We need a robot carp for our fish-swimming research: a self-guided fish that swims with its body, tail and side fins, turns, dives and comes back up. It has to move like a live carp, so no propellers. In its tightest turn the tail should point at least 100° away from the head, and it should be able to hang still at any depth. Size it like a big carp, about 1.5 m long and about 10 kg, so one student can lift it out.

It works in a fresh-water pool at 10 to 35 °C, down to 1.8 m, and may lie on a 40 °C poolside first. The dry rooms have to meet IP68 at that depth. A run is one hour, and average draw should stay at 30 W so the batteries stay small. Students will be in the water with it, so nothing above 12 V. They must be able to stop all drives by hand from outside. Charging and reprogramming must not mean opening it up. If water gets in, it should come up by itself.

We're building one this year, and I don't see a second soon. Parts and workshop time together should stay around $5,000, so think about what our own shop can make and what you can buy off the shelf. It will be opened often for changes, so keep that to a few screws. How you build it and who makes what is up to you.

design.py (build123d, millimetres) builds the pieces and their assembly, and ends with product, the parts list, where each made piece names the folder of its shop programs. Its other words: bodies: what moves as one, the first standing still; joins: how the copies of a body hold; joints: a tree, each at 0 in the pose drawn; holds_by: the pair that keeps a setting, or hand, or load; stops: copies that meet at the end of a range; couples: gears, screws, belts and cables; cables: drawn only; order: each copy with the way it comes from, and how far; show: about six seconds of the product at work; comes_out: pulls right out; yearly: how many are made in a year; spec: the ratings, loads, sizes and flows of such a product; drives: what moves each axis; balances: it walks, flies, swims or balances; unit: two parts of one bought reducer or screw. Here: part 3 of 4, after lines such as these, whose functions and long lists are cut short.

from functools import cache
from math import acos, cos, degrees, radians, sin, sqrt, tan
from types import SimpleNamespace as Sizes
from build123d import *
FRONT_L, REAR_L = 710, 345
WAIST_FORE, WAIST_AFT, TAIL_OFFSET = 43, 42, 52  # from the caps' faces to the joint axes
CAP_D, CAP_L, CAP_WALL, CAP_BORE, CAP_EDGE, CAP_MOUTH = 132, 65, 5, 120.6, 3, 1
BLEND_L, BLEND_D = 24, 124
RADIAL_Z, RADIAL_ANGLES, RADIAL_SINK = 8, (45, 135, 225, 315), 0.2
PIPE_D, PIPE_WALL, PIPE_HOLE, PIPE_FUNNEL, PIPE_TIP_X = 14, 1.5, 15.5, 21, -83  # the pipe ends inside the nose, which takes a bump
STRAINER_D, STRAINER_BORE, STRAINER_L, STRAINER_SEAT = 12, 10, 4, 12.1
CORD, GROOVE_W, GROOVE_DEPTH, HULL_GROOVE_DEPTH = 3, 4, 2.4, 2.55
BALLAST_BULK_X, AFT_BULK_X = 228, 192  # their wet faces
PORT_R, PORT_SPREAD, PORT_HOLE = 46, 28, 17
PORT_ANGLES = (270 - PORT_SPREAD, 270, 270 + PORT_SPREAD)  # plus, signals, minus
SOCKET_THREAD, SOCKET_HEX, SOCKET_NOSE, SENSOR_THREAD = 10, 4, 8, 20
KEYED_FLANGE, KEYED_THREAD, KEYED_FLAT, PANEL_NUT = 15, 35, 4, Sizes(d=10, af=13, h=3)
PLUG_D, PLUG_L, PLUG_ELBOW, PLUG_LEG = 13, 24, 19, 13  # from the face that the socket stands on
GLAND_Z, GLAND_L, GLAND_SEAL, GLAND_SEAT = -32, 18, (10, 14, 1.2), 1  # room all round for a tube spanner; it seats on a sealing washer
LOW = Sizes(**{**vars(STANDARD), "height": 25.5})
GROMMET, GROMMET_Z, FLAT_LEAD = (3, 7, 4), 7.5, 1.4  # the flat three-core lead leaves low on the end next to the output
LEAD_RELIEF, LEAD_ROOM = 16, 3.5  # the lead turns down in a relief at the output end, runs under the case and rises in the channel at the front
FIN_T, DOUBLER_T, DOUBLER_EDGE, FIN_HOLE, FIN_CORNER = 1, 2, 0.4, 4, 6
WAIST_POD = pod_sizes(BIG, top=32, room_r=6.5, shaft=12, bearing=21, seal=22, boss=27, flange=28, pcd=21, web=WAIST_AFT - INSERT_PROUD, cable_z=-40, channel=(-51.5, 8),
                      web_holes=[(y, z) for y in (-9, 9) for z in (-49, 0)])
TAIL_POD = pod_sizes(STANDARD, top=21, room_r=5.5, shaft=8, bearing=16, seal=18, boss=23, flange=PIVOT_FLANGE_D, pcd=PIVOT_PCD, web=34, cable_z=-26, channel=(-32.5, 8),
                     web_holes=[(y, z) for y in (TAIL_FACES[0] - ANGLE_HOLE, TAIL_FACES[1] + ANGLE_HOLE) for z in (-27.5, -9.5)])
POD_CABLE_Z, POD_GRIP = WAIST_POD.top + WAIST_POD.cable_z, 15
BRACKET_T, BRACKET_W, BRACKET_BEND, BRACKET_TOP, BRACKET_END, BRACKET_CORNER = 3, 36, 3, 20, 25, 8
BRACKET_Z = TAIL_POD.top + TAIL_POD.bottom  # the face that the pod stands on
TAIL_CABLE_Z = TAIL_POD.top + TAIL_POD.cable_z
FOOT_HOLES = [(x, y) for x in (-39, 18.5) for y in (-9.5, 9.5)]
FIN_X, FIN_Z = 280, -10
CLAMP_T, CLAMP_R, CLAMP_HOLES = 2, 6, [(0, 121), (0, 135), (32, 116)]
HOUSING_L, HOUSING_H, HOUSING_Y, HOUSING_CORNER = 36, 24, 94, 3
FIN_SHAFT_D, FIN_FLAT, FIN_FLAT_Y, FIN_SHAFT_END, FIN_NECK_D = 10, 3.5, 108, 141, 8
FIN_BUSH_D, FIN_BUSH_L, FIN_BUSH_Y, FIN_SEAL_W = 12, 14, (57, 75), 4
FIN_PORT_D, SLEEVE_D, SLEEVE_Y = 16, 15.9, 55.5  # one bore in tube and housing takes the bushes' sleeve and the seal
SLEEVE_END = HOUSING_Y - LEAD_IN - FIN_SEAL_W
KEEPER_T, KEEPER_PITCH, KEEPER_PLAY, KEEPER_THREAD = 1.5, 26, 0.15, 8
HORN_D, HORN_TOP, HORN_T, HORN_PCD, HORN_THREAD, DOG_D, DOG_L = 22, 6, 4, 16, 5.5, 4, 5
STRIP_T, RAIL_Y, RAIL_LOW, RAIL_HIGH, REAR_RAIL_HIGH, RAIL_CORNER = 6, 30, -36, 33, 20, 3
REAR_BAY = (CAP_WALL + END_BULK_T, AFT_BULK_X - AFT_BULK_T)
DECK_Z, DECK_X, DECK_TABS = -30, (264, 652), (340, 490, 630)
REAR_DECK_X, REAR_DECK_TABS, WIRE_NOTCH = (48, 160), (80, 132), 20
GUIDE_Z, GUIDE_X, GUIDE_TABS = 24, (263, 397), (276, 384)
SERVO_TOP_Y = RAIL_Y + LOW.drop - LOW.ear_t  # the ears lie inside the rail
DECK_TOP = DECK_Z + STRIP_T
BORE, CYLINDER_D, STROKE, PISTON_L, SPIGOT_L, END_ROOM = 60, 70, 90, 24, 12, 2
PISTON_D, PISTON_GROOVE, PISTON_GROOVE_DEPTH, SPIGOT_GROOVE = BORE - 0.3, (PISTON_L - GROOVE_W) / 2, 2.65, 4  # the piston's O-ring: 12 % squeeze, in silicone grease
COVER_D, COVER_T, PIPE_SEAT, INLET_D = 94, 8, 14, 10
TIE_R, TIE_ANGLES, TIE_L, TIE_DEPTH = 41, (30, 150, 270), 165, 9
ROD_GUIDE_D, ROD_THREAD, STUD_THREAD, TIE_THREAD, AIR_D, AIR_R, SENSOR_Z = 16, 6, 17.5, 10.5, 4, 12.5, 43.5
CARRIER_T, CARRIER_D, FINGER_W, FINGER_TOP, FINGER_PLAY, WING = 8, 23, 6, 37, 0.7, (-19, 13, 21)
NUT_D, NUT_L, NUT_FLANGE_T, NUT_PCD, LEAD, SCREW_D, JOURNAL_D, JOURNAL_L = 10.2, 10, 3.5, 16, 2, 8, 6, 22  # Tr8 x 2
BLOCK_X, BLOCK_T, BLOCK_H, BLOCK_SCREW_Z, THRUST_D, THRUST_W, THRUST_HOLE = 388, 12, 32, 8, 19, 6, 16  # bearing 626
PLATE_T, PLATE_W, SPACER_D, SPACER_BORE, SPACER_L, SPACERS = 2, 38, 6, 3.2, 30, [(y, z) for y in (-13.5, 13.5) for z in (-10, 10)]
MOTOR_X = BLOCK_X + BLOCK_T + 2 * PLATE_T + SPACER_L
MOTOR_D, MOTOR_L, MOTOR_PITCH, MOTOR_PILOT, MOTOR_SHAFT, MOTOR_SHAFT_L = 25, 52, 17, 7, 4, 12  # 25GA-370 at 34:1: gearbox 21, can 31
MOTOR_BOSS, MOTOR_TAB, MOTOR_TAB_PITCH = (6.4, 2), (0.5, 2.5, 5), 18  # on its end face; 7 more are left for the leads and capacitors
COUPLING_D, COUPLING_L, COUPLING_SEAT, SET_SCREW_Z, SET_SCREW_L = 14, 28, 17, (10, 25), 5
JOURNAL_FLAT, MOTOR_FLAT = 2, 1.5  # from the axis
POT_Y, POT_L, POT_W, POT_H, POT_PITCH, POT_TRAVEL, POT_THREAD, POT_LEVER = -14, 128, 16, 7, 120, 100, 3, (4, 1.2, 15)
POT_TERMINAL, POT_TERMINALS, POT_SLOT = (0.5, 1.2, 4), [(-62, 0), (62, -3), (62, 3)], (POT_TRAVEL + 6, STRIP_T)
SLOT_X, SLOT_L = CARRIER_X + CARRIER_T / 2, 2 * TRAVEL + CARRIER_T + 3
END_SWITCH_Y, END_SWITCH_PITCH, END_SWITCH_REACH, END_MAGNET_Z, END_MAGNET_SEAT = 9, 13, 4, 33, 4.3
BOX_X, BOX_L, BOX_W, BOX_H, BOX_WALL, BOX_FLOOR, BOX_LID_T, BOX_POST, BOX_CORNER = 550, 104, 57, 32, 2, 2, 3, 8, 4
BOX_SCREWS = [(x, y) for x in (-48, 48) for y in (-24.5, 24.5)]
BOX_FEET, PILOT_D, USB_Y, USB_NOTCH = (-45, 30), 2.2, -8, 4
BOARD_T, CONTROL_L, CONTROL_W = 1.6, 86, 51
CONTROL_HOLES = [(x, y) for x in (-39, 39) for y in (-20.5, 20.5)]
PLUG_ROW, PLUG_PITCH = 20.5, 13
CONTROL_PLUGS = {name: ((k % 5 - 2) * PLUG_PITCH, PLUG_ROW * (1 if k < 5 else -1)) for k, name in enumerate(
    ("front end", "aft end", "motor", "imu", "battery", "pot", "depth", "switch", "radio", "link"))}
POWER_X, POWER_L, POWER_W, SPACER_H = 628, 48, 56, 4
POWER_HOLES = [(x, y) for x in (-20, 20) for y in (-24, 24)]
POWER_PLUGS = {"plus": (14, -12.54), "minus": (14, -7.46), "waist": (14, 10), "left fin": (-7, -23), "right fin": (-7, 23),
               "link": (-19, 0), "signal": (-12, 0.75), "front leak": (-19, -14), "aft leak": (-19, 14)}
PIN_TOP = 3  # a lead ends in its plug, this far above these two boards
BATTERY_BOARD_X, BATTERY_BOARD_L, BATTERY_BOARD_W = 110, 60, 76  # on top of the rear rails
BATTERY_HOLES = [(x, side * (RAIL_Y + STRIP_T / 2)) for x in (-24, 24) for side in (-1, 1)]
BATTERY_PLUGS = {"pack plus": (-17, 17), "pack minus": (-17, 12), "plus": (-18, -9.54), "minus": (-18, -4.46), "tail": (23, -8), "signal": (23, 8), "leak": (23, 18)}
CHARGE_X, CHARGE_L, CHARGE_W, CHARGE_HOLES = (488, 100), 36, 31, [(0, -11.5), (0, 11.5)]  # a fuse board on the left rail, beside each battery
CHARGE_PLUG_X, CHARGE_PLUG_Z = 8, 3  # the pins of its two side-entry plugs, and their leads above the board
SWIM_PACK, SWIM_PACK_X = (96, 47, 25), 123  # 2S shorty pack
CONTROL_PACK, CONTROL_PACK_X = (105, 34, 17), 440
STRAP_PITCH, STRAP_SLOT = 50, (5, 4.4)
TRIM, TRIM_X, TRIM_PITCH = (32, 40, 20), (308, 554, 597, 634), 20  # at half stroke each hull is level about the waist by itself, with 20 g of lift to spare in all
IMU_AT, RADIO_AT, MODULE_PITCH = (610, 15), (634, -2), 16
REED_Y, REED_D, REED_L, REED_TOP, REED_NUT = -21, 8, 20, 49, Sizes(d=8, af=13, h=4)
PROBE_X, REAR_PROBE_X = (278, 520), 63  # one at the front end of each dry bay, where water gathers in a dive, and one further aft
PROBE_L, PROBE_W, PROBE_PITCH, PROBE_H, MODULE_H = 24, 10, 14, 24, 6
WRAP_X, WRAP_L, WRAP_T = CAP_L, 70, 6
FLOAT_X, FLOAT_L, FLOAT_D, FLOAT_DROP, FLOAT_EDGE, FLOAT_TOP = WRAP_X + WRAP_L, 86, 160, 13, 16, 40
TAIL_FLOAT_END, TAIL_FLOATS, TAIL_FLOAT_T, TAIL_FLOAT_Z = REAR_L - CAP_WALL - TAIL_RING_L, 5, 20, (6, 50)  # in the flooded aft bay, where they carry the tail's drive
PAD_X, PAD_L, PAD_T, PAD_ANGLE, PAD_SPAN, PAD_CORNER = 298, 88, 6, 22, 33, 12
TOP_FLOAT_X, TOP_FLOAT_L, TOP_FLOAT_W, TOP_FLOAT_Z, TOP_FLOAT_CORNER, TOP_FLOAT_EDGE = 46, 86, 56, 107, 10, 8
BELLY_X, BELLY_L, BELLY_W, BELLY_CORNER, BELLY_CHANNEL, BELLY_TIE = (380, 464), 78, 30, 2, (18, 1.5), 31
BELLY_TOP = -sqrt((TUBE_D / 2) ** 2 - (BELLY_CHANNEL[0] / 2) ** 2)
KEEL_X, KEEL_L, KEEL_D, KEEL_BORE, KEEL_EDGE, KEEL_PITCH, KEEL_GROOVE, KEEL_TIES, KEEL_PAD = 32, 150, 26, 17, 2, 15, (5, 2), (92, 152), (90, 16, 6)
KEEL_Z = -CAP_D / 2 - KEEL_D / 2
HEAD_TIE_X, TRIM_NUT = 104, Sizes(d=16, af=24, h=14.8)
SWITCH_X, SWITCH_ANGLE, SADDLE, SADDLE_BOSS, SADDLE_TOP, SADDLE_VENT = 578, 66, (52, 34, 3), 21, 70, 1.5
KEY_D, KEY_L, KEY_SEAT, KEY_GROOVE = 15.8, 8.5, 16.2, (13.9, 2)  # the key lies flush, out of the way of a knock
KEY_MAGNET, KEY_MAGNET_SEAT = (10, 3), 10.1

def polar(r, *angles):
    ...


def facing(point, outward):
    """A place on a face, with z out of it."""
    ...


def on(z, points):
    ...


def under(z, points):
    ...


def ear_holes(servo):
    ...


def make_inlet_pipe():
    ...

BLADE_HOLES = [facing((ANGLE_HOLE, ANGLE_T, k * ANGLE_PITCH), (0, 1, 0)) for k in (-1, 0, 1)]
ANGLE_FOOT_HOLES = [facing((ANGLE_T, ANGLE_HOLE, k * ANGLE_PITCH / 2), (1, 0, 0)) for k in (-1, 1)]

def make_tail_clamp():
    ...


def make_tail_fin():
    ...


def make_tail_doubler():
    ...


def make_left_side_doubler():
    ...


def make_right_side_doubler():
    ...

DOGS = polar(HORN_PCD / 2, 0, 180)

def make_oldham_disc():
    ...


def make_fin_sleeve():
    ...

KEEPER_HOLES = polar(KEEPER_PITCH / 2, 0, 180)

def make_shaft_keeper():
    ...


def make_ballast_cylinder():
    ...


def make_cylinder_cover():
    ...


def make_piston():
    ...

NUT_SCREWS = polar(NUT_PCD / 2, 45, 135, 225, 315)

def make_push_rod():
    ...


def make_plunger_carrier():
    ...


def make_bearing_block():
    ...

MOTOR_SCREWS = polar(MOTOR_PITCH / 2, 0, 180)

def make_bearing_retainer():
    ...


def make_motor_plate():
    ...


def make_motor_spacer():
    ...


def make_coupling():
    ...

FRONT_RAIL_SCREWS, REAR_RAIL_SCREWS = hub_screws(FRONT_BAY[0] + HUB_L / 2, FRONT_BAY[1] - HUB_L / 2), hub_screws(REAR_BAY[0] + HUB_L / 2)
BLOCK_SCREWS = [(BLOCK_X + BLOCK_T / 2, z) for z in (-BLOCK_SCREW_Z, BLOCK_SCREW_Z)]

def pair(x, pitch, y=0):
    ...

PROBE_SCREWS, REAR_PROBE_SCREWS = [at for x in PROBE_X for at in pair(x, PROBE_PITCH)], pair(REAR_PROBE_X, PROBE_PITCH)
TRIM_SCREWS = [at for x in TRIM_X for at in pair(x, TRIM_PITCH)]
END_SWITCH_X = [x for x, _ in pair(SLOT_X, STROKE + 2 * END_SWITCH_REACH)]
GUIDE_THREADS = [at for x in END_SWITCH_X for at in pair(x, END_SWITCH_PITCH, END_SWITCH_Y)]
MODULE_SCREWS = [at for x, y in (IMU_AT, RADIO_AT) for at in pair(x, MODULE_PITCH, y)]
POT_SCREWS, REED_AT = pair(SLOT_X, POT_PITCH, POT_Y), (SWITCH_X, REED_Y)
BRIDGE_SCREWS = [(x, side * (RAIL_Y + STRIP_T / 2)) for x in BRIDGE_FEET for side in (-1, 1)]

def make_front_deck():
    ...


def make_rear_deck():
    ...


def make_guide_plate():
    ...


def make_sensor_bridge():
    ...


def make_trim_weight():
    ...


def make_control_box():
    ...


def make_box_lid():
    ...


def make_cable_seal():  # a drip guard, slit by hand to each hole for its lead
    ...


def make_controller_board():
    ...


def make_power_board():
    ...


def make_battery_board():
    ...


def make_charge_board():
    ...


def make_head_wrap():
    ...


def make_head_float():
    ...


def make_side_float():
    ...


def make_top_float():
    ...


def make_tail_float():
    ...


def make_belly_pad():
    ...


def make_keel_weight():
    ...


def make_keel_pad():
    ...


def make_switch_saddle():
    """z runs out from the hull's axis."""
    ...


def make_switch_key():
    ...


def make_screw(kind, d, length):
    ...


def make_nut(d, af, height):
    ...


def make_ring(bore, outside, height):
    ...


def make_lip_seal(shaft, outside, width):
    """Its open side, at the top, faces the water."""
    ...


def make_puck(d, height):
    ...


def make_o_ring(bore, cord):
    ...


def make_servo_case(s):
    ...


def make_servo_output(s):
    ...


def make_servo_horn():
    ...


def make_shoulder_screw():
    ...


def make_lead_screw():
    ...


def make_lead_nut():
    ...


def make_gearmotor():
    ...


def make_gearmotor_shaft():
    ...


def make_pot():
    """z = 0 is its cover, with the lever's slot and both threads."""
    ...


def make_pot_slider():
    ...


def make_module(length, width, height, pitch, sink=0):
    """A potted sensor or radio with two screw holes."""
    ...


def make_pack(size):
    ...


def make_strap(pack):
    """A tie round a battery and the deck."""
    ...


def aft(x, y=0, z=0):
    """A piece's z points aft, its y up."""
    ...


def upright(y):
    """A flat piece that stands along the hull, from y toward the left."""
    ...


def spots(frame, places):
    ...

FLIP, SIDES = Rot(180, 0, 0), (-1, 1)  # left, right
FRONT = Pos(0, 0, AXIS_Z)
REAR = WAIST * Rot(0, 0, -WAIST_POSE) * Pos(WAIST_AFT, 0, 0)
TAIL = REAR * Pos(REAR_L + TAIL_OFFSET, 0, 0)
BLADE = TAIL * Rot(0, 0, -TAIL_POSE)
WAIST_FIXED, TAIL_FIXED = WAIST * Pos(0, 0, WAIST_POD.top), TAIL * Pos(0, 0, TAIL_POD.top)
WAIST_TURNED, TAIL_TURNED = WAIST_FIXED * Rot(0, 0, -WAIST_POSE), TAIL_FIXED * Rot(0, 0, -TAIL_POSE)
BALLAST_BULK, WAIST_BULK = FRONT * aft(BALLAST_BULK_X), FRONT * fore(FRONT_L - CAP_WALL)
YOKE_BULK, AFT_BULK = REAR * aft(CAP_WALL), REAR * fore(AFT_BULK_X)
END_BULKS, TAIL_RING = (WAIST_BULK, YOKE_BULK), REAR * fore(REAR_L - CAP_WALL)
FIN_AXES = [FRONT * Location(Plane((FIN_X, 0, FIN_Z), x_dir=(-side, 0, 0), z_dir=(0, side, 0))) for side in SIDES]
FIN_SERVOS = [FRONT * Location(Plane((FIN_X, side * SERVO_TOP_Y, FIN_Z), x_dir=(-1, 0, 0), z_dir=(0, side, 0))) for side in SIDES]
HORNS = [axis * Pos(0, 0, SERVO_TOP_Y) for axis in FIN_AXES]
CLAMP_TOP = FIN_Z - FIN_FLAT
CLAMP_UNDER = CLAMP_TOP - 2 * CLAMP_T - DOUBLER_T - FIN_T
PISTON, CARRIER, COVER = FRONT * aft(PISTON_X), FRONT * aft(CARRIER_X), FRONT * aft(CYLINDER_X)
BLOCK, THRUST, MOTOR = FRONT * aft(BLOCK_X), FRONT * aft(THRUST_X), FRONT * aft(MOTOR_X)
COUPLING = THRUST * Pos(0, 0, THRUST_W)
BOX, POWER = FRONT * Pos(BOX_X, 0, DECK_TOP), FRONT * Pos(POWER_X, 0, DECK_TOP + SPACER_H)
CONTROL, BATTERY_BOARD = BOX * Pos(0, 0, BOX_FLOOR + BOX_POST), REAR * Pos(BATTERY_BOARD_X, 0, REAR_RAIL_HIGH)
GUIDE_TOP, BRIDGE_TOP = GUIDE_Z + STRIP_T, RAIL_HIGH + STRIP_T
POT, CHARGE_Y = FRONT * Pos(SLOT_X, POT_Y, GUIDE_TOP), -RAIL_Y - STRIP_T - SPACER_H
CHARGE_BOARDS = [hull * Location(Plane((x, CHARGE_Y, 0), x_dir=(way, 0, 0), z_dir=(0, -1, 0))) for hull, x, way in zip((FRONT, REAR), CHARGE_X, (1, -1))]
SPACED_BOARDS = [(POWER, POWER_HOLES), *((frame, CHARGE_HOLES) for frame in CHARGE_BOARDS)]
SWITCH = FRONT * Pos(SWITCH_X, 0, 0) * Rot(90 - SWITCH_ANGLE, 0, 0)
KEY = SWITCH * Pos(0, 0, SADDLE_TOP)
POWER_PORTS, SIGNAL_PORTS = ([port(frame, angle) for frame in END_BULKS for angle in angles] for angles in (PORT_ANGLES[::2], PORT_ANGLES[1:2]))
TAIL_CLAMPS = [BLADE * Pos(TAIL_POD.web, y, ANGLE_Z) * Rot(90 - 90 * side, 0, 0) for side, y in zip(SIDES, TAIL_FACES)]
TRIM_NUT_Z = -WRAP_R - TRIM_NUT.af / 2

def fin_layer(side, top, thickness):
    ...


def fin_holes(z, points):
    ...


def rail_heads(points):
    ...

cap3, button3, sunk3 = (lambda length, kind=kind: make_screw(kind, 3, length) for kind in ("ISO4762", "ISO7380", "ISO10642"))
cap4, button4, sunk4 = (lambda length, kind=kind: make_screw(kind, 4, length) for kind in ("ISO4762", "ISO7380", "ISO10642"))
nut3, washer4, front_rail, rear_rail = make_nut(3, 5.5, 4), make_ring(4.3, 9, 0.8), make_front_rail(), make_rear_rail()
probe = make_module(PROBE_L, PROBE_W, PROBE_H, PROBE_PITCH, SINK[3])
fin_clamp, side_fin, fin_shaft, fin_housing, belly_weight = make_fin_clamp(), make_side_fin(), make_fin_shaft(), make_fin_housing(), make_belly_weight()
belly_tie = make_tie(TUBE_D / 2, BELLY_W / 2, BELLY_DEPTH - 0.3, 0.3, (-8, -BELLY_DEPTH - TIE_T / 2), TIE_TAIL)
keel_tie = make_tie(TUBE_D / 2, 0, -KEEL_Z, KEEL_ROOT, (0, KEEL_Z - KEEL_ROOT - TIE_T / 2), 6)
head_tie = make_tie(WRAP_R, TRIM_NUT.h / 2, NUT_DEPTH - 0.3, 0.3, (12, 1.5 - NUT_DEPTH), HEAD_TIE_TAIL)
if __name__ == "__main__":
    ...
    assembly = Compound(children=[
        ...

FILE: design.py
        *[at * sunk3(8) for at in spots(TAIL, under(BRACKET_Z - BRACKET_T, FOOT_HOLES))],  # Foot screw, thread lock
        *[at * make_tail_clamp() for at in TAIL_CLAMPS],  # Tail clamp
        BLADE * upright(FIN_T / 2) * make_tail_fin(),  # Tail fin-1
        BLADE * upright(FIN_T / 2) * FLIP * make_tail_doubler(),  # Tail doubler-1
        *[at * button3(6) for frame in TAIL_CLAMPS for at in spots(frame, ANGLE_FOOT_HOLES)],  # Clamp screw, thread lock
        *[at * button3(12) for at in spots(TAIL_CLAMPS[0], BLADE_HOLES)],  # Fin screw
        *[at * nut3 for at in spots(TAIL_CLAMPS[1], BLADE_HOLES)],  # Fin nut

        *[at * make_servo_case(LOW) for at in FIN_SERVOS],  # Fin servo
        *[at * make_servo_output(LOW) for at in HORNS],  # Fin servo output
        *[at * button3(12) for frame in FIN_SERVOS for at in spots(frame, on(LOW.ear_t - LOW.drop + STRIP_T, ear_holes(LOW)))],  # Fin servo screw
        *[at * make_nut(3, 5.5, 2.4) for frame in FIN_SERVOS for at in spots(frame, under(-LOW.drop, ear_holes(LOW)))],  # Fin servo nut, thread lock
        *[at * make_servo_horn() for at in HORNS],  # Servo horn
        *[at * Pos(0, 0, HORN_TOP) * sunk3(6) for at in HORNS],  # Horn screw, thread lock
        *[at * Pos(0, 0, HORN_TOP) * make_oldham_disc() for at in HORNS],  # Oldham disc
        *[at * make_shoulder_screw() for frame in HORNS for at in spots(frame, on(HORN_TOP, DOGS))],  # Shoulder screw, thread lock
        *[at * fin_housing for at in FIN_AXES],  # Fin housing
        *[at * make_fin_sleeve() for at in FIN_AXES],  # Fin sleeve
        *[at * Pos(0, 0, y) * make_ring(FIN_SHAFT_D, FIN_BUSH_D, FIN_BUSH_L) for at in FIN_AXES for y in FIN_BUSH_Y],  # Fin bush
        *[at * Pos(0, 0, SLEEVE_END) * make_lip_seal(FIN_SHAFT_D, FIN_PORT_D, FIN_SEAL_W) for at in FIN_AXES],  # Fin shaft seal
        *[at * fin_shaft for at in FIN_AXES],  # Fin shaft
        *[at * Pos(0, 0, HOUSING_Y) * make_shaft_keeper() for at in FIN_AXES],  # Shaft keeper
        *[at * button3(8) for frame in FIN_AXES for at in spots(frame, on(HOUSING_Y + KEEPER_T, KEEPER_HOLES))],  # Keeper screw
        *[fin_layer(side, CLAMP_TOP - CLAMP_T - DOUBLER_T, FIN_T) * side_fin for side in SIDES],  # Side fin
        FRONT * Pos(FIN_X, 0, CLAMP_TOP - CLAMP_T - DOUBLER_T) * make_left_side_doubler(),  # Left side doubler-1
        FRONT * Pos(FIN_X, 0, CLAMP_TOP - CLAMP_T - DOUBLER_T) * make_right_side_doubler(),  # Right side doubler-1
        *[fin_layer(side, top, CLAMP_T) * fin_clamp for side in SIDES for top in (CLAMP_TOP, CLAMP_UNDER + CLAMP_T)],  # Fin clamp
        *[FRONT * Pos(*at) * FLIP * button3(12) for at in fin_holes(CLAMP_UNDER, CLAMP_HOLES[:2])],  # Fin root screw, nylon patch
        *[FRONT * Pos(*at) * button3(12) for at in fin_holes(CLAMP_TOP, CLAMP_HOLES[2:])],  # Fin screw
        *[FRONT * Pos(*at) * FLIP * nut3 for at in fin_holes(CLAMP_UNDER, CLAMP_HOLES[2:])],  # Fin nut

        COVER * make_ballast_cylinder(),  # Ballast cylinder-1
        COVER * make_cylinder_cover(),  # Cylinder cover-1
        FRONT * aft(PIPE_TIP_X) * make_inlet_pipe(),  # Inlet pipe-1
        FRONT * aft(PIPE_TIP_X) * make_ring(STRAINER_BORE, STRAINER_D, STRAINER_L),  # Inlet strainer-1
        PISTON * make_piston(),  # Piston-1
        PISTON * Pos(0, 0, PISTON_L / 2) * make_o_ring(54, CORD),  # Piston O-ring-1
        *[at * Pos(0, 0, way * (SPIGOT_GROOVE + GROOVE_W / 2)) * make_o_ring(54, CORD) for at, way in ((BALLAST_BULK, -1), (COVER, 1))],  # Cylinder O-ring
        *[at * make_screw("ROD", 4, TIE_L) for at in spots(BALLAST_BULK, on(TIE_DEPTH, polar(TIE_R, *TIE_ANGLES)))],  # Tie rod
        *[at * washer4 for at in spots(COVER, under(-COVER_T, polar(TIE_R, *TIE_ANGLES)))],  # Washer
        *[at * make_nut(4, 7, 5) for at in spots(COVER, under(-COVER_T - 0.8, polar(TIE_R, *TIE_ANGLES)))],  # Lock nut
        PISTON * Pos(0, 0, PISTON_L) * make_push_rod(),  # Push rod-1
        CARRIER * make_plunger_carrier(),  # Plunger carrier-1
        CARRIER * facing((FINGER_W / 2 - 2, END_MAGNET_Z, CARRIER_T / 2), (1, 0, 0)) * make_puck(4, 2),  # End magnet-1
        CARRIER * Pos(0, 0, CARRIER_T) * make_lead_nut(),  # Lead screw nut-1
        *[at * cap3(16) for at in spots(CARRIER, on(CARRIER_T + NUT_FLANGE_T, NUT_SCREWS))],  # Carrier screw, thread lock
        THRUST * make_lead_screw(),  # Lead screw-1
        BLOCK * make_bearing_block(),  # Bearing block-1
        THRUST * make_ring(10.6, THRUST_D, THRUST_W),  # Thrust bearing outer ring-1
        THRUST * make_ring(JOURNAL_D, 10.2, THRUST_W),  # Thrust bearing inner ring-1
        COUPLING * make_bearing_retainer(),  # Bearing retainer-1
        COUPLING * make_coupling(),  # Coupling-1
        *[COUPLING * facing((0, flat + SET_SCREW_L, z), (0, 1, 0)) * make_screw("ISO4026", 3, SET_SCREW_L) for flat, z in zip((JOURNAL_FLAT, MOTOR_FLAT), SET_SCREW_Z)],  # Set screw, thread lock
        *[at * make_motor_spacer() for at in spots(COUPLING, on(PLATE_T, SPACERS))],  # Motor spacer
        MOTOR * Pos(0, 0, -PLATE_T) * make_motor_plate(),  # Motor plate-1
        MOTOR * make_gearmotor(),  # Ballast gearmotor-1
        MOTOR * make_gearmotor_shaft(),  # Ballast gearmotor shaft-1
        *[at * button3(6) for at in spots(MOTOR, under(-PLATE_T, MOTOR_SCREWS))],  # Motor screw, thread lock
        *[at * cap3(40) for at in spots(MOTOR, on(0, SPACERS))],  # Spacer screw, thread lock
        FRONT * Pos(0, 0, GUIDE_Z) * make_guide_plate(),  # Guide plate-1
        POT * make_pot(),  # Slide potentiometer-1
        POT * make_pot_slider(),  # Potentiometer slider-1
        *[at * button3(8) for at in spots(FRONT, under(GUIDE_Z, POT_SCREWS))],  # Potentiometer screw

        *[FRONT * Pos(x, END_SWITCH_Y, GUIDE_TOP) * make_module(20, 8, MODULE_H, END_SWITCH_PITCH) for x in END_SWITCH_X],  # End sensor
        *[at * button3(12) for at in spots(FRONT, on(GUIDE_TOP + MODULE_H, GUIDE_THREADS))],  # Sensor screw

        *[FRONT * upright(y) * front_rail for y in (-RAIL_Y, RAIL_Y + STRIP_T)],  # Front rail
        *[REAR * upright(y) * rear_rail for y in (-RAIL_Y, RAIL_Y + STRIP_T)],  # Rear rail
        *[at * button4(14) for at in spots(FRONT, rail_heads(FRONT_RAIL_SCREWS)) + spots(REAR, rail_heads(REAR_RAIL_SCREWS))],  # Rail screw
        *[at * button4(14) for at in spots(FRONT, rail_heads(BLOCK_SCREWS))],  # Block screw, thread lock
        FRONT * Pos(0, 0, DECK_Z) * make_front_deck(),  # Front deck-1
        REAR * Pos(0, 0, DECK_Z) * make_rear_deck(),  # Rear deck-1
        FRONT * Pos(0, 0, RAIL_HIGH) * make_sensor_bridge(),  # Sensor bridge-1
        *[at * button3(12) for at in spots(FRONT, on(BRIDGE_TOP, BRIDGE_SCREWS))],  # Bridge screw
        FRONT * Pos(*REED_AT, REED_TOP - REED_L) * make_puck(REED_D, REED_L),  # Main switch-1
        FRONT * Pos(*REED_AT, BRIDGE_TOP) * make_nut(REED_NUT.d, REED_NUT.af, REED_NUT.h),  # Switch nut-1
        FRONT * Pos(*IMU_AT, BRIDGE_TOP) * make_module(24, 16, MODULE_H, MODULE_PITCH),  # Attitude sensor-1
        FRONT * Pos(*RADIO_AT, BRIDGE_TOP) * make_module(22, 14, MODULE_H, MODULE_PITCH),  # Radio-1
        *[at * button3(12) for at in spots(FRONT, on(BRIDGE_TOP + MODULE_H, MODULE_SCREWS))],  # Sensor screw
        *[at * probe for at in spots(FRONT, [Pos(x, 0, DECK_Z) * FLIP for x in PROBE_X]) + [REAR * Pos(REAR_PROBE_X, 0, DECK_Z) * FLIP]],  # Leak probe
        *[at * sunk3(30) for frame, points in ((FRONT, PROBE_SCREWS), (REAR, REAR_PROBE_SCREWS)) for at in spots(frame, under(DECK_Z - PROBE_H, points))],  # Probe screw
        *[FRONT * Pos(x, 0, DECK_Z) * make_trim_weight() for x in TRIM_X],  # Trim weight
        *[at * sunk3(10) for at in spots(FRONT, on(DECK_TOP, TRIM_SCREWS))],  # Weight screw
        FRONT * Pos(CONTROL_PACK_X, 0, DECK_Z) * FLIP * make_pack(CONTROL_PACK),  # Control battery-1
        *[FRONT * Pos(x, 0, DECK_Z) * FLIP * make_strap(CONTROL_PACK) for x, _ in pair(CONTROL_PACK_X, STRAP_PITCH)],  # Control battery tie
        REAR * Pos(SWIM_PACK_X, 0, DECK_TOP) * make_pack(SWIM_PACK),  # Swim battery-1
        *[REAR * Pos(x, 0, DECK_TOP) * make_strap(SWIM_PACK) for x, _ in pair(SWIM_PACK_X, STRAP_PITCH)],  # Swim battery tie
        BOX * make_control_box(),  # Control box-1
        *[BOX * Pos(x, 0, BOX_FLOOR) * button3(8) for x in BOX_FEET],  # Box screw
        CONTROL * make_controller_board(),  # Controller board-1
        *[at * make_screw("TAPPING", 2.9, 9.5) for at in spots(CONTROL, on(BOARD_T, CONTROL_HOLES))],  # Controller screw
        BOX * Pos(0, 0, BOX_H) * make_box_lid(),  # Box lid-1
        *[BOX * Pos(0, side * PLUG_ROW, BOX_H + 1) * make_cable_seal() for side in SIDES],  # Cable seal
        *[at * make_screw("TAPPING", 2.9, 9.5) for at in spots(BOX, on(BOX_H + BOX_LID_T, BOX_SCREWS))],  # Box lid screw
        POWER * make_power_board(),  # Power board-1
        *[at * make_ring(3.2, 6, SPACER_H) for frame, points in SPACED_BOARDS for at in spots(frame, on(-SPACER_H, points))],  # Nylon spacer
        *[at * button3(12) for frame, points in SPACED_BOARDS for at in spots(frame, on(BOARD_T, points))],  # Board screw
        *[at * make_charge_board() for at in CHARGE_BOARDS],  # Charge board
        BATTERY_BOARD * make_battery_board(),  # Battery board-1
        *[at * button3(8) for at in spots(BATTERY_BOARD, on(BOARD_T, BATTERY_HOLES))],  # Battery board screw

        FRONT * aft(WRAP_X) * make_head_wrap(),  # Head wrap-1
        FRONT * aft(FLOAT_X) * make_head_float(),  # Head float-1
        *[FRONT * aft(PAD_X) * Rot(0, 0, a - PAD_SPAN / 2) * make_side_float() for a in (180 - PAD_ANGLE, PAD_ANGLE)],  # Side float
        REAR * Pos(TOP_FLOAT_X, 0, 0) * make_top_float(),  # Top float-1
        *[REAR * aft(TAIL_FLOAT_END - k * TAIL_FLOAT_T) * make_tail_float() for k in range(TAIL_FLOATS, 0, -1)],  # Tail float
        *[FRONT * Pos(x, 0, BELLY_TOP) * belly_weight for x in BELLY_X],  # Belly weight
        *[FRONT * Pos(x, 0, BELLY_TOP - BELLY_CHANNEL[1]) * make_belly_pad() for x in BELLY_X],  # Belly pad
        *[FRONT * aft(x + side * BELLY_TIE) * belly_tie for x in BELLY_X for side in SIDES],  # Belly tie
        REAR * aft(KEEL_X, 0, KEEL_Z) * make_keel_weight(),  # Keel weight-1
        REAR * Pos(CAP_L + BLEND_L + 1 + KEEL_PAD[0] / 2, 0, -CAP_D / 2) * make_keel_pad(),  # Keel pad-1
        *[REAR * aft(x) * keel_tie for x in KEEL_TIES],  # Keel tie
        FRONT * Pos(HEAD_TIE_X, 0, TRIM_NUT_Z) * upright(TRIM_NUT.h / 2) * make_nut(TRIM_NUT.d, TRIM_NUT.af, TRIM_NUT.h),  # Trim nut-1
        FRONT * aft(HEAD_TIE_X) * head_tie,  # Head tie-1
        SWITCH * make_switch_saddle(),  # Switch saddle-1
        KEY * make_switch_key(),  # Switch key-1
        KEY * Pos(0, 0, -KEY_L) * make_puck(*KEY_MAGNET),  # Key magnet-1
        KEY * Pos(0, 0, -KEY_L / 2) * make_o_ring(13.5, 1.5),  # Key O-ring-1
    ])


# ---------------------------------------------------------------- product
def at(frame, point=(0, 0, 0)):
    return [round(v, 3) for v in (frame * Pos(*point)).position]


def way(frame, direction):
    return [round(v, 6) for v in (frame * Pos(*direction)).position - frame.position]


def copies(name, first=1, last=None):
    return [f"{name}-{k}" for k in range(first, (last or first) + 1)]


def one(*names):
    return [f"{name}-1" for name in names]


SIDE_DOUBLERS = one("Left side doubler", "Right side doubler")
X, Y, Z, BACK_X, BACK_Y, BACK_Z = (1, 0, 0), (0, 1, 0), (0, 0, 1), (-1, 0, 0), (0, -1, 0), (0, 0, -1)


def put(names, frame=None, direction=Z, travel=20):
    names = [names] if isinstance(names, str) else names
    return {"put": names} if frame is None else {"put": names, "from": way(frame, direction), "travel": travel}


def in_place(names, how):
    return {"put": [names] if isinstance(names, str) else names, "in_place": how}


def group(name, *steps):
    return {"group": name, "steps": list(steps)}


def pod_steps(name, k, fixed):
    """The lid takes bearing, seal and servo, and closes the pod. Two of the tail servo's screws are set in from the side, above its grommet."""
    screws = copies("Servo screw, thread lock", 4 * k + 1, 4 * k + 4)
    by_grommet = {"put": screws[2:], "path": [way(fixed, (0, 0, -10)), way(fixed, (15, 0, 0))]} if k else put(screws[2:], fixed, BACK_Z, 50)
    return [group(f"{name} lid", put(f"{name} lid-1"), put(one(f"{name} bearing outer ring", f"{name} bearing inner ring"), fixed, Z, 15), put(f"{name} shaft seal-1", fixed, Z, 10),
                  put(one(f"{name} servo", f"{name} servo output"), fixed, BACK_Z, 20), put(screws[:2], fixed, BACK_Z, 50), by_grommet),
            group(f"{name} drive", put(f"{name} pod-1"), put("Tail socket-1", fixed, BACK_X, 15) if k else put("Pivot bush-1", fixed, BACK_Z, 10),
                  put(f"{name} lid O-ring-1", fixed, Z, 10), put(f"@{name} lid", fixed, Z, 60),
                  put(copies("Lid screw, thread lock", 4 * k + 1, 4 * k + 4), fixed, Z, 20), put(f"{name} thrust washer-1", fixed, Z, 10))]


def hinge_steps(name, k, turned):
    """Shaft and pivot pin go through the yoke into the pod."""
    return [put(f"{name} shaft-1", turned, Z, 25), put(copies("Shaft screw, thread lock", 4 * k + 1, 4 * k + 4), turned, Z, 12),
            put(copies("Pivot pin", k + 1), turned, BACK_Z, 20), put(copies("Pivot screw, thread lock", 2 * k + 1, 2 * k + 2), turned, BACK_Z, 12)]


def radial_steps(frame, first):
    return [put(copies("Hull screw", first + k), frame, (x, y, 0), 25) for k, (x, y) in enumerate(polar(1, *RADIAL_ANGLES))]


def port_steps(n, frame):
    return [put(copies("Power socket", 2 * n - 1, 2 * n) + [f"Signal socket-{n}"], frame, BACK_Z, 40), put(copies("Socket nut, thread lock", 3 * n - 2, 3 * n), frame, Z, 20),
            put([f"Relief valve-{n}", f"Charge socket-{n}"], frame, BACK_Z, 15)]


def charge_steps(n):
    frame, first = CHARGE_BOARDS[n - 1], len(POWER_HOLES) + 2 * n - 1
    return [put(copies("Nylon spacer", first, first + 1), frame, Z, 10), put(f"Charge board-{n}", frame, Z, 10), put(copies("Board screw", first, first + 1), frame, Z, 15)]


def rail_group(k):
    """A front rail with its servo and coupling."""
    axis, n = FIN_AXES[k], k + 1
    return group(f"front rail {n}", put(f"Front rail-{n}"), put([f"Fin servo-{n}", f"Fin servo output-{n}"], axis, BACK_Z, 20),
                 *[put(copies("Fin servo nut, thread lock", 4 * k + first, 4 * k + first + 1), FRONT, end, 10) for first, end in ((1, X), (3, BACK_X))],
                 put(copies("Fin servo screw", 4 * k + 1, 4 * k + 4), axis, Z, 15),
                 put(f"Servo horn-{n}", axis, Z, 10), put(f"Horn screw, thread lock-{n}", axis, Z, 10), put(f"Oldham disc-{n}", axis, Z, 10),
                 put(copies("Shoulder screw, thread lock", 2 * n - 1, 2 * n), axis, Z, 15))


def housing_steps(k):
    """The sleeve stands out of the housing and locates it in the tube's port."""
    axis, n = FIN_AXES[k], k + 1
    return [group(f"fin sleeve {n}", put(f"Fin sleeve-{n}"), put(f"Fin bush-{2 * n - 1}", axis, BACK_Z, 20), put(f"Fin bush-{2 * n}", axis, Z, 20)),
            group(f"fin housing {n}", put(f"Fin housing-{n}"), put(f"@fin sleeve {n}", axis, BACK_Z, 40), put(f"Fin shaft seal-{n}", axis, Z, 10)),
            put(f"@fin housing {n}", axis, Z, 20)]


def fin_steps(k):
    axis, n = FIN_AXES[k], k + 1
    return [put(f"Fin shaft-{n}", axis, Z, 55), put(f"Shaft keeper-{n}", FRONT, Z, 20), put(copies("Keeper screw", 2 * n - 1, 2 * n), axis, Z, 12),
            group(f"side fin {n}", put(f"Side fin-{n}"), put(SIDE_DOUBLERS[k], FRONT, Z, 10), put(f"Fin clamp-{2 * n - 1}", FRONT, Z, 10), put(f"Fin clamp-{2 * n}", FRONT, BACK_Z, 10),
                  put(f"Fin screw-{3 + n}", FRONT, Z, 15), put(f"Fin nut-{3 + n}", FRONT, BACK_Z, 10)),
            put(f"@side fin {n}", FRONT, BACK_Z, 20), put(copies("Fin root screw, nylon patch", 2 * n - 1, 2 * n), FRONT, BACK_Z, 15)]


ORDER = [  # O-rings are stretched on whole; listed as opened
    *pod_steps("Waist", 0, WAIST_FIXED), *pod_steps("Tail", 1, TAIL_FIXED),
    group("waist end", put("Waist bulkhead-1"), in_place("Hull O-ring-1", "opened"), *port_steps(1, WAIST_BULK), put("Pod O-ring-1", FRONT, X, 25), put("@Waist drive", FRONT, X, 30),
          put(copies("Washer", 1, 4), FRONT, BACK_X, 15), put(copies("Pod screw, thread lock", 1, 4), FRONT, BACK_X, 40)),
    group("piston", put("Piston-1"), in_place("Piston O-ring-1", "opened")),
    group("cover", put("Cylinder cover-1"), in_place("Cylinder O-ring-2", "opened"), put("Inlet pipe-1", FRONT, BACK_X, 20), put("Inlet strainer-1", FRONT, BACK_X, 10)),
    group("carrier", put("Plunger carrier-1"), put("End magnet-1", FRONT, Y, 10)),
    group("block", put("Bearing block-1"), put(one("Thrust bearing outer ring", "Thrust bearing inner ring"), FRONT, X, 10)),
    group("motor", put("Motor plate-1"), put(one("Ballast gearmotor", "Ballast gearmotor shaft"), FRONT, X, 20), put(copies("Motor screw, thread lock", 1, 2), FRONT, BACK_X, 20)),
    group("guide", put("Guide plate-1"), put(one("Slide potentiometer", "Potentiometer slider"), FRONT, Z, 20), put(copies("Potentiometer screw", 1, 2), FRONT, BACK_Z, 15),
          put(copies("End sensor", 1, 2), FRONT, Z, 10), put(copies("Sensor screw", 1, 4), FRONT, Z, 15)),
    group("bridge", put("Sensor bridge-1"), put(one("Main switch", "Attitude sensor", "Radio"), FRONT, Z, 15),
          put(copies("Sensor screw", 5, 8) + one("Switch nut"), FRONT, Z, 20)),
    group("box lid", put("Box lid-1"), put(copies("Cable seal", 1, 2), FRONT, Z, 10)),
    group("deck", put("Front deck-1"), put(copies("Trim weight", 1, len(TRIM_X)) + copies("Leak probe", 1, 2) + one("Control battery"), FRONT, BACK_Z, 10),
          put(copies("Weight screw", 1, len(TRIM_SCREWS)), FRONT, Z, 15), put(copies("Probe screw", 1, 4), FRONT, BACK_Z, 35), in_place(copies("Control battery tie", 1, 2), "tied"),
          put(copies("Nylon spacer", 1, 4), FRONT, Z, 10), put("Power board-1", FRONT, Z, 10), put(copies("Board screw", 1, 4), FRONT, Z, 15),
          put("Control box-1", FRONT, Z, 15), put(copies("Box screw", 1, 2), FRONT, Z, 40), put("Controller board-1", FRONT, Z, 30), put(copies("Controller screw", 1, 4), FRONT, Z, 35),
          put("@box lid", FRONT, Z, 10), put(copies("Box lid screw", 1, 4), FRONT, Z, 15)),
    rail_group(0), rail_group(1),
    group("front insert", put("Ballast bulkhead-1"), in_place(one("Seat O-ring", "Cylinder O-ring"), "opened"), put("Depth sensor-1", FRONT, BACK_X, 35),
          put("Push rod-1", FRONT, X, 110), put("@piston", FRONT, BACK_X, 20), put("Ballast cylinder-1", FRONT, BACK_X, 90), put(copies("Tie rod", 1, 3), FRONT, BACK_X, 160),
          put("@cover", FRONT, BACK_X, 30), put(copies("Washer", 9, 11), FRONT, BACK_X, 12), put(copies("Lock nut", 5, 7), FRONT, BACK_X, 12),
          put("@carrier", FRONT, X, 10), put(one("Lead screw", "Lead screw nut"), FRONT, X, 65), put(copies("Carrier screw, thread lock", 1, 4), FRONT, X, 90),
          put("@block", FRONT, X, 35), put("Bearing retainer-1", FRONT, X, 20), put("Coupling-1", FRONT, X, 20), put("Set screw, thread lock-1", FRONT, Z, 20),
          put(copies("Motor spacer", 1, 4), FRONT, X, 35), put("@motor", FRONT, X, 20), put(copies("Spacer screw, thread lock", 1, 4), FRONT, X, 95), put("Set screw, thread lock-2", FRONT, Z, 20),
          put("@guide", FRONT, Z, 35), put("@front rail 2", FRONT, Y, 45), put("@deck", FRONT, BACK_Y, 70), put("@front rail 1", FRONT, BACK_Y, 45),
          put("@waist end", FRONT, X, 20), *[put(copies("Rail screw", 4 * k + 1, 4 * k + 4) + copies("Block screw, thread lock", 2 * k + 1, 2 * k + 2), FRONT, side, 35) for k, side in enumerate((BACK_Y, Y))],
          *charge_steps(1), put("@bridge", FRONT, Z, 10), put(copies("Bridge screw", 1, 4), FRONT, Z, 15), put("Waist cap-1", FRONT, X, 175), put(copies("Cap screw", 1, 4), FRONT, X, 20)),
    group("rear deck", put("Rear deck-1"), put("Leak probe-3", REAR, BACK_Z, 10), put(copies("Probe screw", 5, 6), REAR, BACK_Z, 35),
          put("Swim battery-1", REAR, Z, 10), in_place(copies("Swim battery tie", 1, 2), "tied")),
    group("rear insert", put("Yoke bulkhead-1"), in_place("Hull O-ring-2", "opened"), *port_steps(2, YOKE_BULK), put(copies("Yoke insert", 1, 4), REAR, BACK_X, 20),
          put("Rear rail-2", REAR, Y, 30), put("@rear deck", REAR, BACK_Y, 70), put("Rear rail-1", REAR, BACK_Y, 30),
          put(copies("Rail screw", 9, 10), REAR, BACK_Y, 35), put(copies("Rail screw", 11, 12), REAR, Y, 35),
          put("Battery board-1", REAR, Z, 40), put(copies("Battery board screw", 1, 4), REAR, Z, 15), *charge_steps(2),
          put("Yoke cap-1", REAR, BACK_X, 110), put("Waist yoke-1", REAR, BACK_X, 20), put(copies("Yoke screw, thread lock", 1, 4), REAR, BACK_X, 75)),
    group("blade", put("Tail fin-1"), put("Tail doubler-1", BLADE, Y, 10)),
    group("tail", put("Tail yoke-1"), put(copies("Tail clamp", 1, 2), BLADE, X, 10), put(copies("Clamp screw, thread lock", 1, 4), BLADE, X, 20), put("@blade", BLADE, X, 20),
          put(copies("Fin screw", 1, 3), BLADE, BACK_Y, 25), put(copies("Fin nut", 1, 3), BLADE, Y, 20)),
    group("tail end", put("Tail cap-1"), put("Tail bracket-1", REAR, X, 10), put(copies("Bracket screw", 1, 4), REAR, X, 20),
          put(copies("Washer", 5, 8), REAR, BACK_X, 90), put(copies("Lock nut", 1, 4), REAR, BACK_X, 90),
          put("@Tail drive", REAR, X, 95), put(copies("Foot screw, thread lock", 1, 4), REAR, BACK_Z, 15), put("Pivot bush-2", REAR, BACK_Z, 12),
          put("@tail", BLADE, X, 60), *hinge_steps("Tail", 1, TAIL_TURNED), put("Tail plug-1", REAR, BACK_X, 95)),
    # The tail plug's lead is threaded through the gland, and the gland's nut tightened through the open tube, while the tail end lies beside it on the lead's coil.
    group("rear hull", put("Rear tube-1"), put("Aft bulkhead-1", REAR, X, 170), *[put(f, REAR, X, 125) for f in copies("Tail float", 1, TAIL_FLOATS)], put("Tail ring-1", REAR, X, 25),
          put("Gland seal-1", REAR, X, 155), put("Gland-1", REAR, X, 160), put("@tail end", REAR, X, 95), *radial_steps(TAIL_RING, 9),
          put("@rear insert", REAR, BACK_X, 180), *radial_steps(YOKE_BULK, 5),
          put("Top float-1", REAR, Z, 20), put("Keel pad-1", REAR, BACK_Z, 10), put("Keel weight-1", REAR, BACK_Z, 10), in_place(copies("Keel tie", 1, 2), "tied")),
    group("key", put("Switch key-1"), put("Key magnet-1", KEY, BACK_Z, 10), in_place("Key O-ring-1", "opened")),
    *[group(f"belly weight {n}", put(f"Belly weight-{n}"), put(f"Belly pad-{n}", FRONT, Z, 10)) for n in (1, 2)],
    put("Front tube-1"), put("Seat ring-1", FRONT, BACK_X, 255), *housing_steps(0), *housing_steps(1),
    put("Head float-1", FRONT, BACK_X, 225), put("Head wrap-1", FRONT, BACK_X, 140), put("Head cap-1", FRONT, BACK_X, 70), put("Nose cone-1", FRONT, BACK_X, 10),
    put("@front insert", FRONT, X, 810), *radial_steps(WAIST_BULK, 1),
    *fin_steps(0), *fin_steps(1), put("Side float-1", FRONT, BACK_Y, 20), put("Side float-2", FRONT, Y, 20), put("Switch saddle-1", SWITCH, Z, 10),
    put("@rear hull", FRONT, X, 70), *hinge_steps("Waist", 0, WAIST_TURNED),
    *[put(plug, frame, Z, 10) for name, frames in (("Signal plug", SIGNAL_PORTS), ("Power plug", POWER_PORTS)) for plug, frame in zip(copies(name, 1, len(frames)), frames)],
    put("@belly weight 1", FRONT, BACK_Z, 10), put("@belly weight 2", FRONT, BACK_Z, 10), in_place(copies("Belly tie", 1, 4), "tied"), put("Trim nut-1", FRONT, BACK_Z, 10), in_place("Head tie-1", "tied"),
    put("@key", KEY, Z, 10),
]


def lead(d, finish, *runs):
    """A cable along straight runs, each (body, frame, bend radius, corners)."""
    marks = [(body, Vector(at(frame, point)), bend) for body, frame, bend, points in runs for point in points]
    through = [(*marks[0][:2], (marks[1][1] - marks[0][1]).normalized())]
    for (_, a, _), (body, b, bend), (_, c, _) in zip(marks, marks[1:], marks[2:]):
        into, out = (b - a).normalized(), (c - b).normalized()
        cut = min(bend * tan(radians(into.get_angle(out)) / 2), (b - through[-1][1]).length, (c - b).length * (1 if c == marks[-1][1] else 0.5))
        through += [(body, b - into * cut, into), (body, b + out * cut, out)]
    through.append((*marks[-1][:2], (marks[-1][1] - marks[-2][1]).normalized()))
    kept = [m for m, before in zip(through, [None] + through) if before is None or (m[1] - before[1]).length > 0.5]
    return {"d": d, "finish": finish, "through": [[body, [round(v, 2) for v in p], [round(v, 4) for v in t]] for body, p, t in kept]}


def control_plug(name, height):
    x, y = CONTROL_PLUGS[name]
    return [(BOX_X + x, y, height), (BOX_X + x, y, DECK_TOP + BOX_FLOOR + BOX_POST + BOARD_T)]


def power_plug(name, height):
    x, y = POWER_PLUGS[name]
    return [(POWER_X + x, y, height), (POWER_X + x, y, DECK_TOP + SPACER_H + BOARD_T + PIN_TOP)]


def battery_plug(name, height):
    x, y = BATTERY_PLUGS[name]
    return [(BATTERY_BOARD_X + x, y, height), (BATTERY_BOARD_X + x, y, REAR_RAIL_HIGH + BOARD_T + PIN_TOP)]


def inside(d, finish, *points):
    return lead(d, finish, ("front", FRONT, BEND, points))


def in_rear(d, finish, *points):
    return lead(d, finish, ("rear", REAR, max(BEND, 3.2 * d), points))


def twin(*points):
    """A red and a black wire side by side."""
    return [inside(1.4, finish, *[[v + shift for v in point] for point in points]) for finish, shift in (("red rubber", -0.5), ("black rubber", 0.5))]


BEND, LOOP_BEND, RISER_X, LOOP_OUT = 10, 30, DECK_X[1] + 8, PLUG_ELBOW - CAP_WALL
SOCKET_BACK, KEYED_BACK, REAR_RISER_X, FLAT_BEND = CAP_WALL + SOCKET_THREAD, CAP_WALL + KEYED_THREAD, REAR_DECK_X[0] + 10, 3 * FLAT_LEAD


def over_waist(name, finish, angle, loop, *rise, riser=RISER_X):
    """Three leads: power board to socket, plug to plug with the slack hanging under the waist, and socket to battery board."""
    y, z = polar(PORT_R, angle)[0]
    hang = [(FRONT_L + x, y, low) for x, low in [(LOOP_OUT, z - PLUG_LEG), *loop]]
    return [inside(3, finish, *power_plug(name, 14)[::-1], (riser, POWER_PLUGS[name][1], 14), (riser, y, z), (FRONT_L - KEYED_BACK, y, z)),
            lead(3, "#b8c4c6 rubber", ("front", FRONT, LOOP_BEND, hang), ("rear", REAR, LOOP_BEND, [(-LOOP_OUT, y, loop[-1][1] + 35), (-LOOP_OUT, y, z - PLUG_LEG)])),
            in_rear(3, finish, (KEYED_BACK, y, z), *(rise or [(REAR_RISER_X, y, z), (REAR_RISER_X, y, 46)]), *battery_plug(name, 48))]


def probe_lead(name, x, side):
    level, beside = DECK_Z - 5, side * BY_TRIM
    return inside(2, "blue rubber", (x, side * PROBE_W / 2, level), (x, beside, level), (RISER_X - 4, beside, level), (RISER_X - 4, beside, 18), *power_plug(name, 18))


def fin_lead(name, side):
    """From the grommet back under the servo, and out through the rail's first window."""
    start, low, plug = FIN_X - LOW.output - GROMMET[0], DECK_TOP + 2, power_plug(name, 6)
    inner, outer = side * (SERVO_TOP_Y - LOW.height + GROMMET_Z), side * 41
    return lead(FLAT_LEAD, "black rubber", ("front", FRONT, FLAT_BEND, [(start, inner, FIN_Z), (start - FLAT_BEND, inner, FIN_Z), (start - FLAT_BEND, inner, low)]),
                ("front", FRONT, BEND, [(320, inner, low), (340, inner, FIN_Z), (365, outer, FIN_Z), (390, outer, low), (560, outer, low), (585, outer, 6), (plug[0][0], outer, 6), *plug]))


def pod_lead(body, p, frame, end):
    """From the grommet down the relief, under the case and up the channel to the pod's front."""
    start, high, low, riser = p.servo.output + GROMMET[0], GROMMET_Z - p.servo.height, p.floor + LEAD_ROOM / 2, p.servo.output - p.servo.length - 1.8
    return body, frame, FLAT_BEND, [(start, 0, high), (start + FLAT_BEND, 0, high), (start + FLAT_BEND, 0, low), (riser, 0, low), (riser, 0, p.cable_z), (end, 0, p.cable_z)]


def motor_lead(finish, side):
    tab, y = MOTOR_X + MOTOR_L + MOTOR_TAB[2], side * MOTOR_TAB_PITCH / 2
    return lead(1.4, finish, ("front", FRONT, FLAT_BEND, [(tab, y, 0), (tab + FLAT_BEND, y, 0), (tab + FLAT_BEND, y, 25)]),
                ("front", FRONT, BEND, [(x + side / 2, v + side / 2, z) for x, v, z in control_plug("motor", 25)]))


def charge_plug(n, side):
    """A point before the plug on that side of a charge board, and its mouth."""
    return [(CHARGE_X[n - 1] + side * (CHARGE_L / 2 + out), CHARGE_Y - BOARD_T - CHARGE_PLUG_Z, 0) for out in (12, -1)]


GUIDE_WIRE, BRIDGE_WIRE, PACK_WIRE = GUIDE_TOP + MODULE_H / 2, BRIDGE_TOP + MODULE_H / 2, DECK_Z - CONTROL_PACK[2] / 2
USB_Z, USB_SOCKET = DECK_TOP + BOX_H - USB_NOTCH / 2, (BOX_X + 2, 0, DECK_TOP + BOX_FLOOR + BOX_POST + BOARD_T + 4)
BY_TRIM, POT_WIRE, OVER_BRIDGE = TRIM[1] / 2 + 5, GUIDE_TOP + POT_H + POT_TERMINAL[2] - 1, BRIDGE_TOP + 8
FRONT_CHARGE, REAR_CHARGE = charge_plug(1, -1), charge_plug(2, 1)  # the batteries' own charge leads
# Round the swim battery's aft end the tail's lead lies in a coil, so that the rear insert comes out far enough to unplug it; a second coil, in the aft bay, lets the tail end come 200 mm off the tube.
AFT_COIL = [(AFT_BULK_X + 50 + 2.5 * k, y, z - 24) for k in range(1, 20) for y, z in polar(22, 270 + 45 * k)]
SERVICE_COIL = [(REAR_BAY[1] - 14 - k / 2, *polar(PORT_R + 3, 270 + 45 * k)[0]) for k in range(1, 12)]
TAIL_PORT_X = REAR_L + TAIL_OFFSET + TAIL_POD.front

# Electrics
#   Swim rail: swim battery, 7.4 V, 4 A mean, 6 A at rated torque and 14 A peak -> battery board beside it (15 A fuse, cut-off MOSFET)
#     -> 1.5 A resettable fuse -> tail servo (3.1 A stalled), by a sheathed three-core lead through the gland to the pod's socket, to whose tails the servo's wires are soldered;
#     -> two 1.5 mm2 leads over the waist, dead while the MOSFET is off -> power board -> resettable fuses of 3.3 A for the waist servo (6.5 A stalled) and 0.9 A for each fin servo (2 A).
#     Each servo has its own driver and potentiometer; its three-core lead also carries its pulse.
#   Control rail: control battery, 7.4 V, 1.6 A peak -> controller board (2 A fuse) -> MOSFET, whose gate the main switch (a reed, closed by the key's magnet) pulls low
#     -> H-bridge -> ballast gearmotor (1.3 A stalled); -> blocking diode -> 5 V regulator, 0.2 A -> microcontroller, radio (software serial on D7 and D8, so that USB has the UART),
#     attitude sensor (I2C), depth sensor (I2C), slide potentiometer (analogue input), both end sensors and the three leak probes (inputs).
#   Link cable: four servo pulses, the probe line, the swim rail's voltage, and the run line, which the controller pulls low, through the main switch, to hold the MOSFET on.
#     The third lead over the waist carries run line, tail pulse and probe line.
#   Plugs: the leads over the waist unplug at both bulkheads. A lead that passes a port ends in a JST ZH plug, which goes through the 9 mm core,
#     in a pluggable screw terminal, or in crimped contacts that are pushed into their JST XH shell afterwards.
#     The controller's two-pole plugs can't be swapped: JST PH for the battery, XH for the motor, ZH for the main switch.
#   Charging, at 2 A: battery -> its own short charge lead -> charge board beside it (a 3 A fuse in each of plus, middle and minus; thermistor) -> capped socket at the waist; the charger is outside.
#     The other four poles of the front socket are the microcontroller's USB. Each dry bay has a relief valve, which lets off the gas of a failing cell.
#   Stop: the reed is in series with the run line and with the gate of the control rail's MOSFET, so pulling the key cuts both rails whatever the microcontroller does.
#     USB feeds only the 5 V side of the blocking diode: with the key out the fish can be programmed, and no drive has power. A wet probe opens the run line by itself;
#     on that, or when the swim rail sags, the controller empties the ballast and the fish surfaces.
CABLES = [
    *over_waist("plus", "red rubber", PORT_ANGLES[0], [(LOOP_OUT, -84), (-45, -80), (-92, -96), (-60, -130), (15, -146)]),
    *over_waist("minus", "black rubber", PORT_ANGLES[2], [(LOOP_OUT, -100), (-15, -128), (-5, -152), (40, -150)]),
    *over_waist("signal", "grey rubber", PORT_ANGLES[1], [(LOOP_OUT, -80), (-48, -84), (-35, -130), (5, -173), (55, -155)],
                (KEYED_BACK + 5, 0, -PORT_R), (REAR_RISER_X - 1, -15, -PORT_R), (REAR_RISER_X - 1, -14, 50), riser=RISER_X - 6),
    *[in_rear(3, finish, (SWIM_PACK_X - SWIM_PACK[0] / 2, y, -10), (REAR_RISER_X + 4, y, -10), (REAR_RISER_X + 4, y, 42), *battery_plug(name, 42))
      for name, finish, y in (("pack plus", "red rubber", 14), ("pack minus", "black rubber", 10))],
    in_rear(4, "black rubber", *battery_plug("tail", 46)[::-1], *SERVICE_COIL[::-1], (REAR_BAY[1] - 14, 0, GLAND_Z), (AFT_BULK_X + 28, 0, GLAND_Z),
            (AFT_BULK_X + 44, 2, -44), *AFT_COIL, (TAIL_PORT_X - PLUG_L - 24, 0, TAIL_CABLE_Z), (TAIL_PORT_X - PLUG_L, 0, TAIL_CABLE_Z)),
    lead(FLAT_LEAD, "black rubber", pod_lead("rear", TAIL_POD, TAIL_FIXED, TAIL_POD.front + SOCKET_THREAD)),
    lead(FLAT_LEAD, "black rubber", pod_lead("front", WAIST_POD, WAIST_FIXED, WAIST_POD.front), ("front", FRONT, BEND, [(RISER_X - 3, 0, POD_CABLE_Z), (RISER_X - 3, 6, 14), *power_plug("waist", 14)])),
    fin_lead("left fin", -1), fin_lead("right fin", 1),
    *twin((CONTROL_PACK_X + CONTROL_PACK[0] / 2, 8, PACK_WIRE), (508, 8, PACK_WIRE), (533, BY_TRIM, PACK_WIRE), (RISER_X, BY_TRIM, PACK_WIRE), (RISER_X, BY_TRIM, 22), *control_plug("battery", 22)),
    inside(3, "black rubber", (FRONT_L - SOCKET_BACK, -PORT_R, -2), (540, -PORT_R, -2), *charge_plug(1, 1)),
    inside(3, "black rubber", *FRONT_CHARGE[::-1], *[(FRONT_CHARGE[0][0] - 2, y, z) for y, z in ((-44, -31), (-31, -44), (-CONTROL_PACK[1] / 2, PACK_WIRE))]),
    inside(3, "grey rubber", (FRONT_L - SOCKET_BACK, -PORT_R, 2), (646, -PORT_R, 2), (620, USB_Y, USB_Z), (BOX_X + 36, USB_Y, USB_Z), (BOX_X + 22, 0, USB_SOCKET[2]), USB_SOCKET),
    in_rear(3, "black rubber", (SOCKET_BACK, -PORT_R, 0), (45, -PORT_R, 0), *charge_plug(2, -1)),
    in_rear(3, "black rubber", *REAR_CHARGE[::-1], (REAR_CHARGE[0][0], -SWIM_PACK[1] / 2, -8)),

    *twin((*REED_AT, REED_TOP - REED_L - 0.5), (*REED_AT, 22), (SWITCH_X - 16, REED_Y + 7, 24), *control_plug("switch", 26)),
    motor_lead("red rubber", -1), motor_lead("black rubber", 1),
    inside(2.5, "grey rubber", (END_SWITCH_X[0] + 10, END_SWITCH_Y, GUIDE_WIRE), (310, END_SWITCH_Y, GUIDE_WIRE), (335, PLUG_ROW, GUIDE_WIRE), *control_plug("front end", GUIDE_WIRE)),
    inside(2.5, "grey rubber", (END_SWITCH_X[1] + 10, END_SWITCH_Y, GUIDE_WIRE), (490, END_SWITCH_Y, GUIDE_WIRE), *control_plug("aft end", GUIDE_WIRE + 4)),
    inside(1.4, "red rubber", *[(SLOT_X + side * POT_TERMINALS[1][0], POT_Y, POT_WIRE) for side in SIDES]),  # brings the fader's front terminal to its lead
    inside(2.5, "grey rubber", (SLOT_X + POT_TERMINALS[1][0], POT_Y, POT_WIRE), *control_plug("pot", POT_WIRE - 4)),
    inside(2.5, "grey rubber", (BALLAST_BULK_X + SENSOR_THREAD, 0, SENSOR_Z), (490, 0, SENSOR_Z), *control_plug("depth", BRIDGE_WIRE)),
    inside(2.5, "grey rubber", (IMU_AT[0] - 12, IMU_AT[1], BRIDGE_WIRE), (585, IMU_AT[1], BRIDGE_WIRE + 1), *control_plug("imu", OVER_BRIDGE)),
    inside(2.5, "grey rubber", (RADIO_AT[0] - 11, RADIO_AT[1], BRIDGE_WIRE), (572, RADIO_AT[1], BRIDGE_WIRE + 1), *control_plug("radio", OVER_BRIDGE)),
    inside(3, "grey rubber", *control_plug("link", 23)[::-1], *power_plug("link", 23)),
    probe_lead("front leak", PROBE_X[0], -1), probe_lead("aft leak", PROBE_X[1], 1),
    in_rear(2, "blue rubber", (REAR_PROBE_X, PROBE_W / 2, DECK_Z - 8), (REAR_PROBE_X, 16, DECK_Z - 8), (REAR_PROBE_X - 6, 16, 40), *battery_plug("leak", 44)),
    lead(1.5, "#d8404a plastic", ("key", KEY, 4.5, [(0, -0.3, 0), (0, -0.3, 6), (14, -10, 1), (30, -10, -5), (30, 10, -5), (14, 10, 1), (0, 0.3, 6), (0, 0.3, 0)])),  # the key's finger loop
]


def made(material, finish, *names, **more):
    return {name: {"folder": name.lower().replace(" ", "_"), "material": material, "finish": finish, **more} for name in names}


def bought(sold_as, *names, **more):
    return {name: {"bought": sold_as, **more} for name in names}


def unit(sold_as, fixed, moving, grams, finish="black plastic", **more):
    """A bought unit with its fixed and its moving part."""
    return {**bought(sold_as, fixed, grams=grams[0], finish=finish, **more), **bought(sold_as, moving, grams=grams[1], finish="stainless steel")}
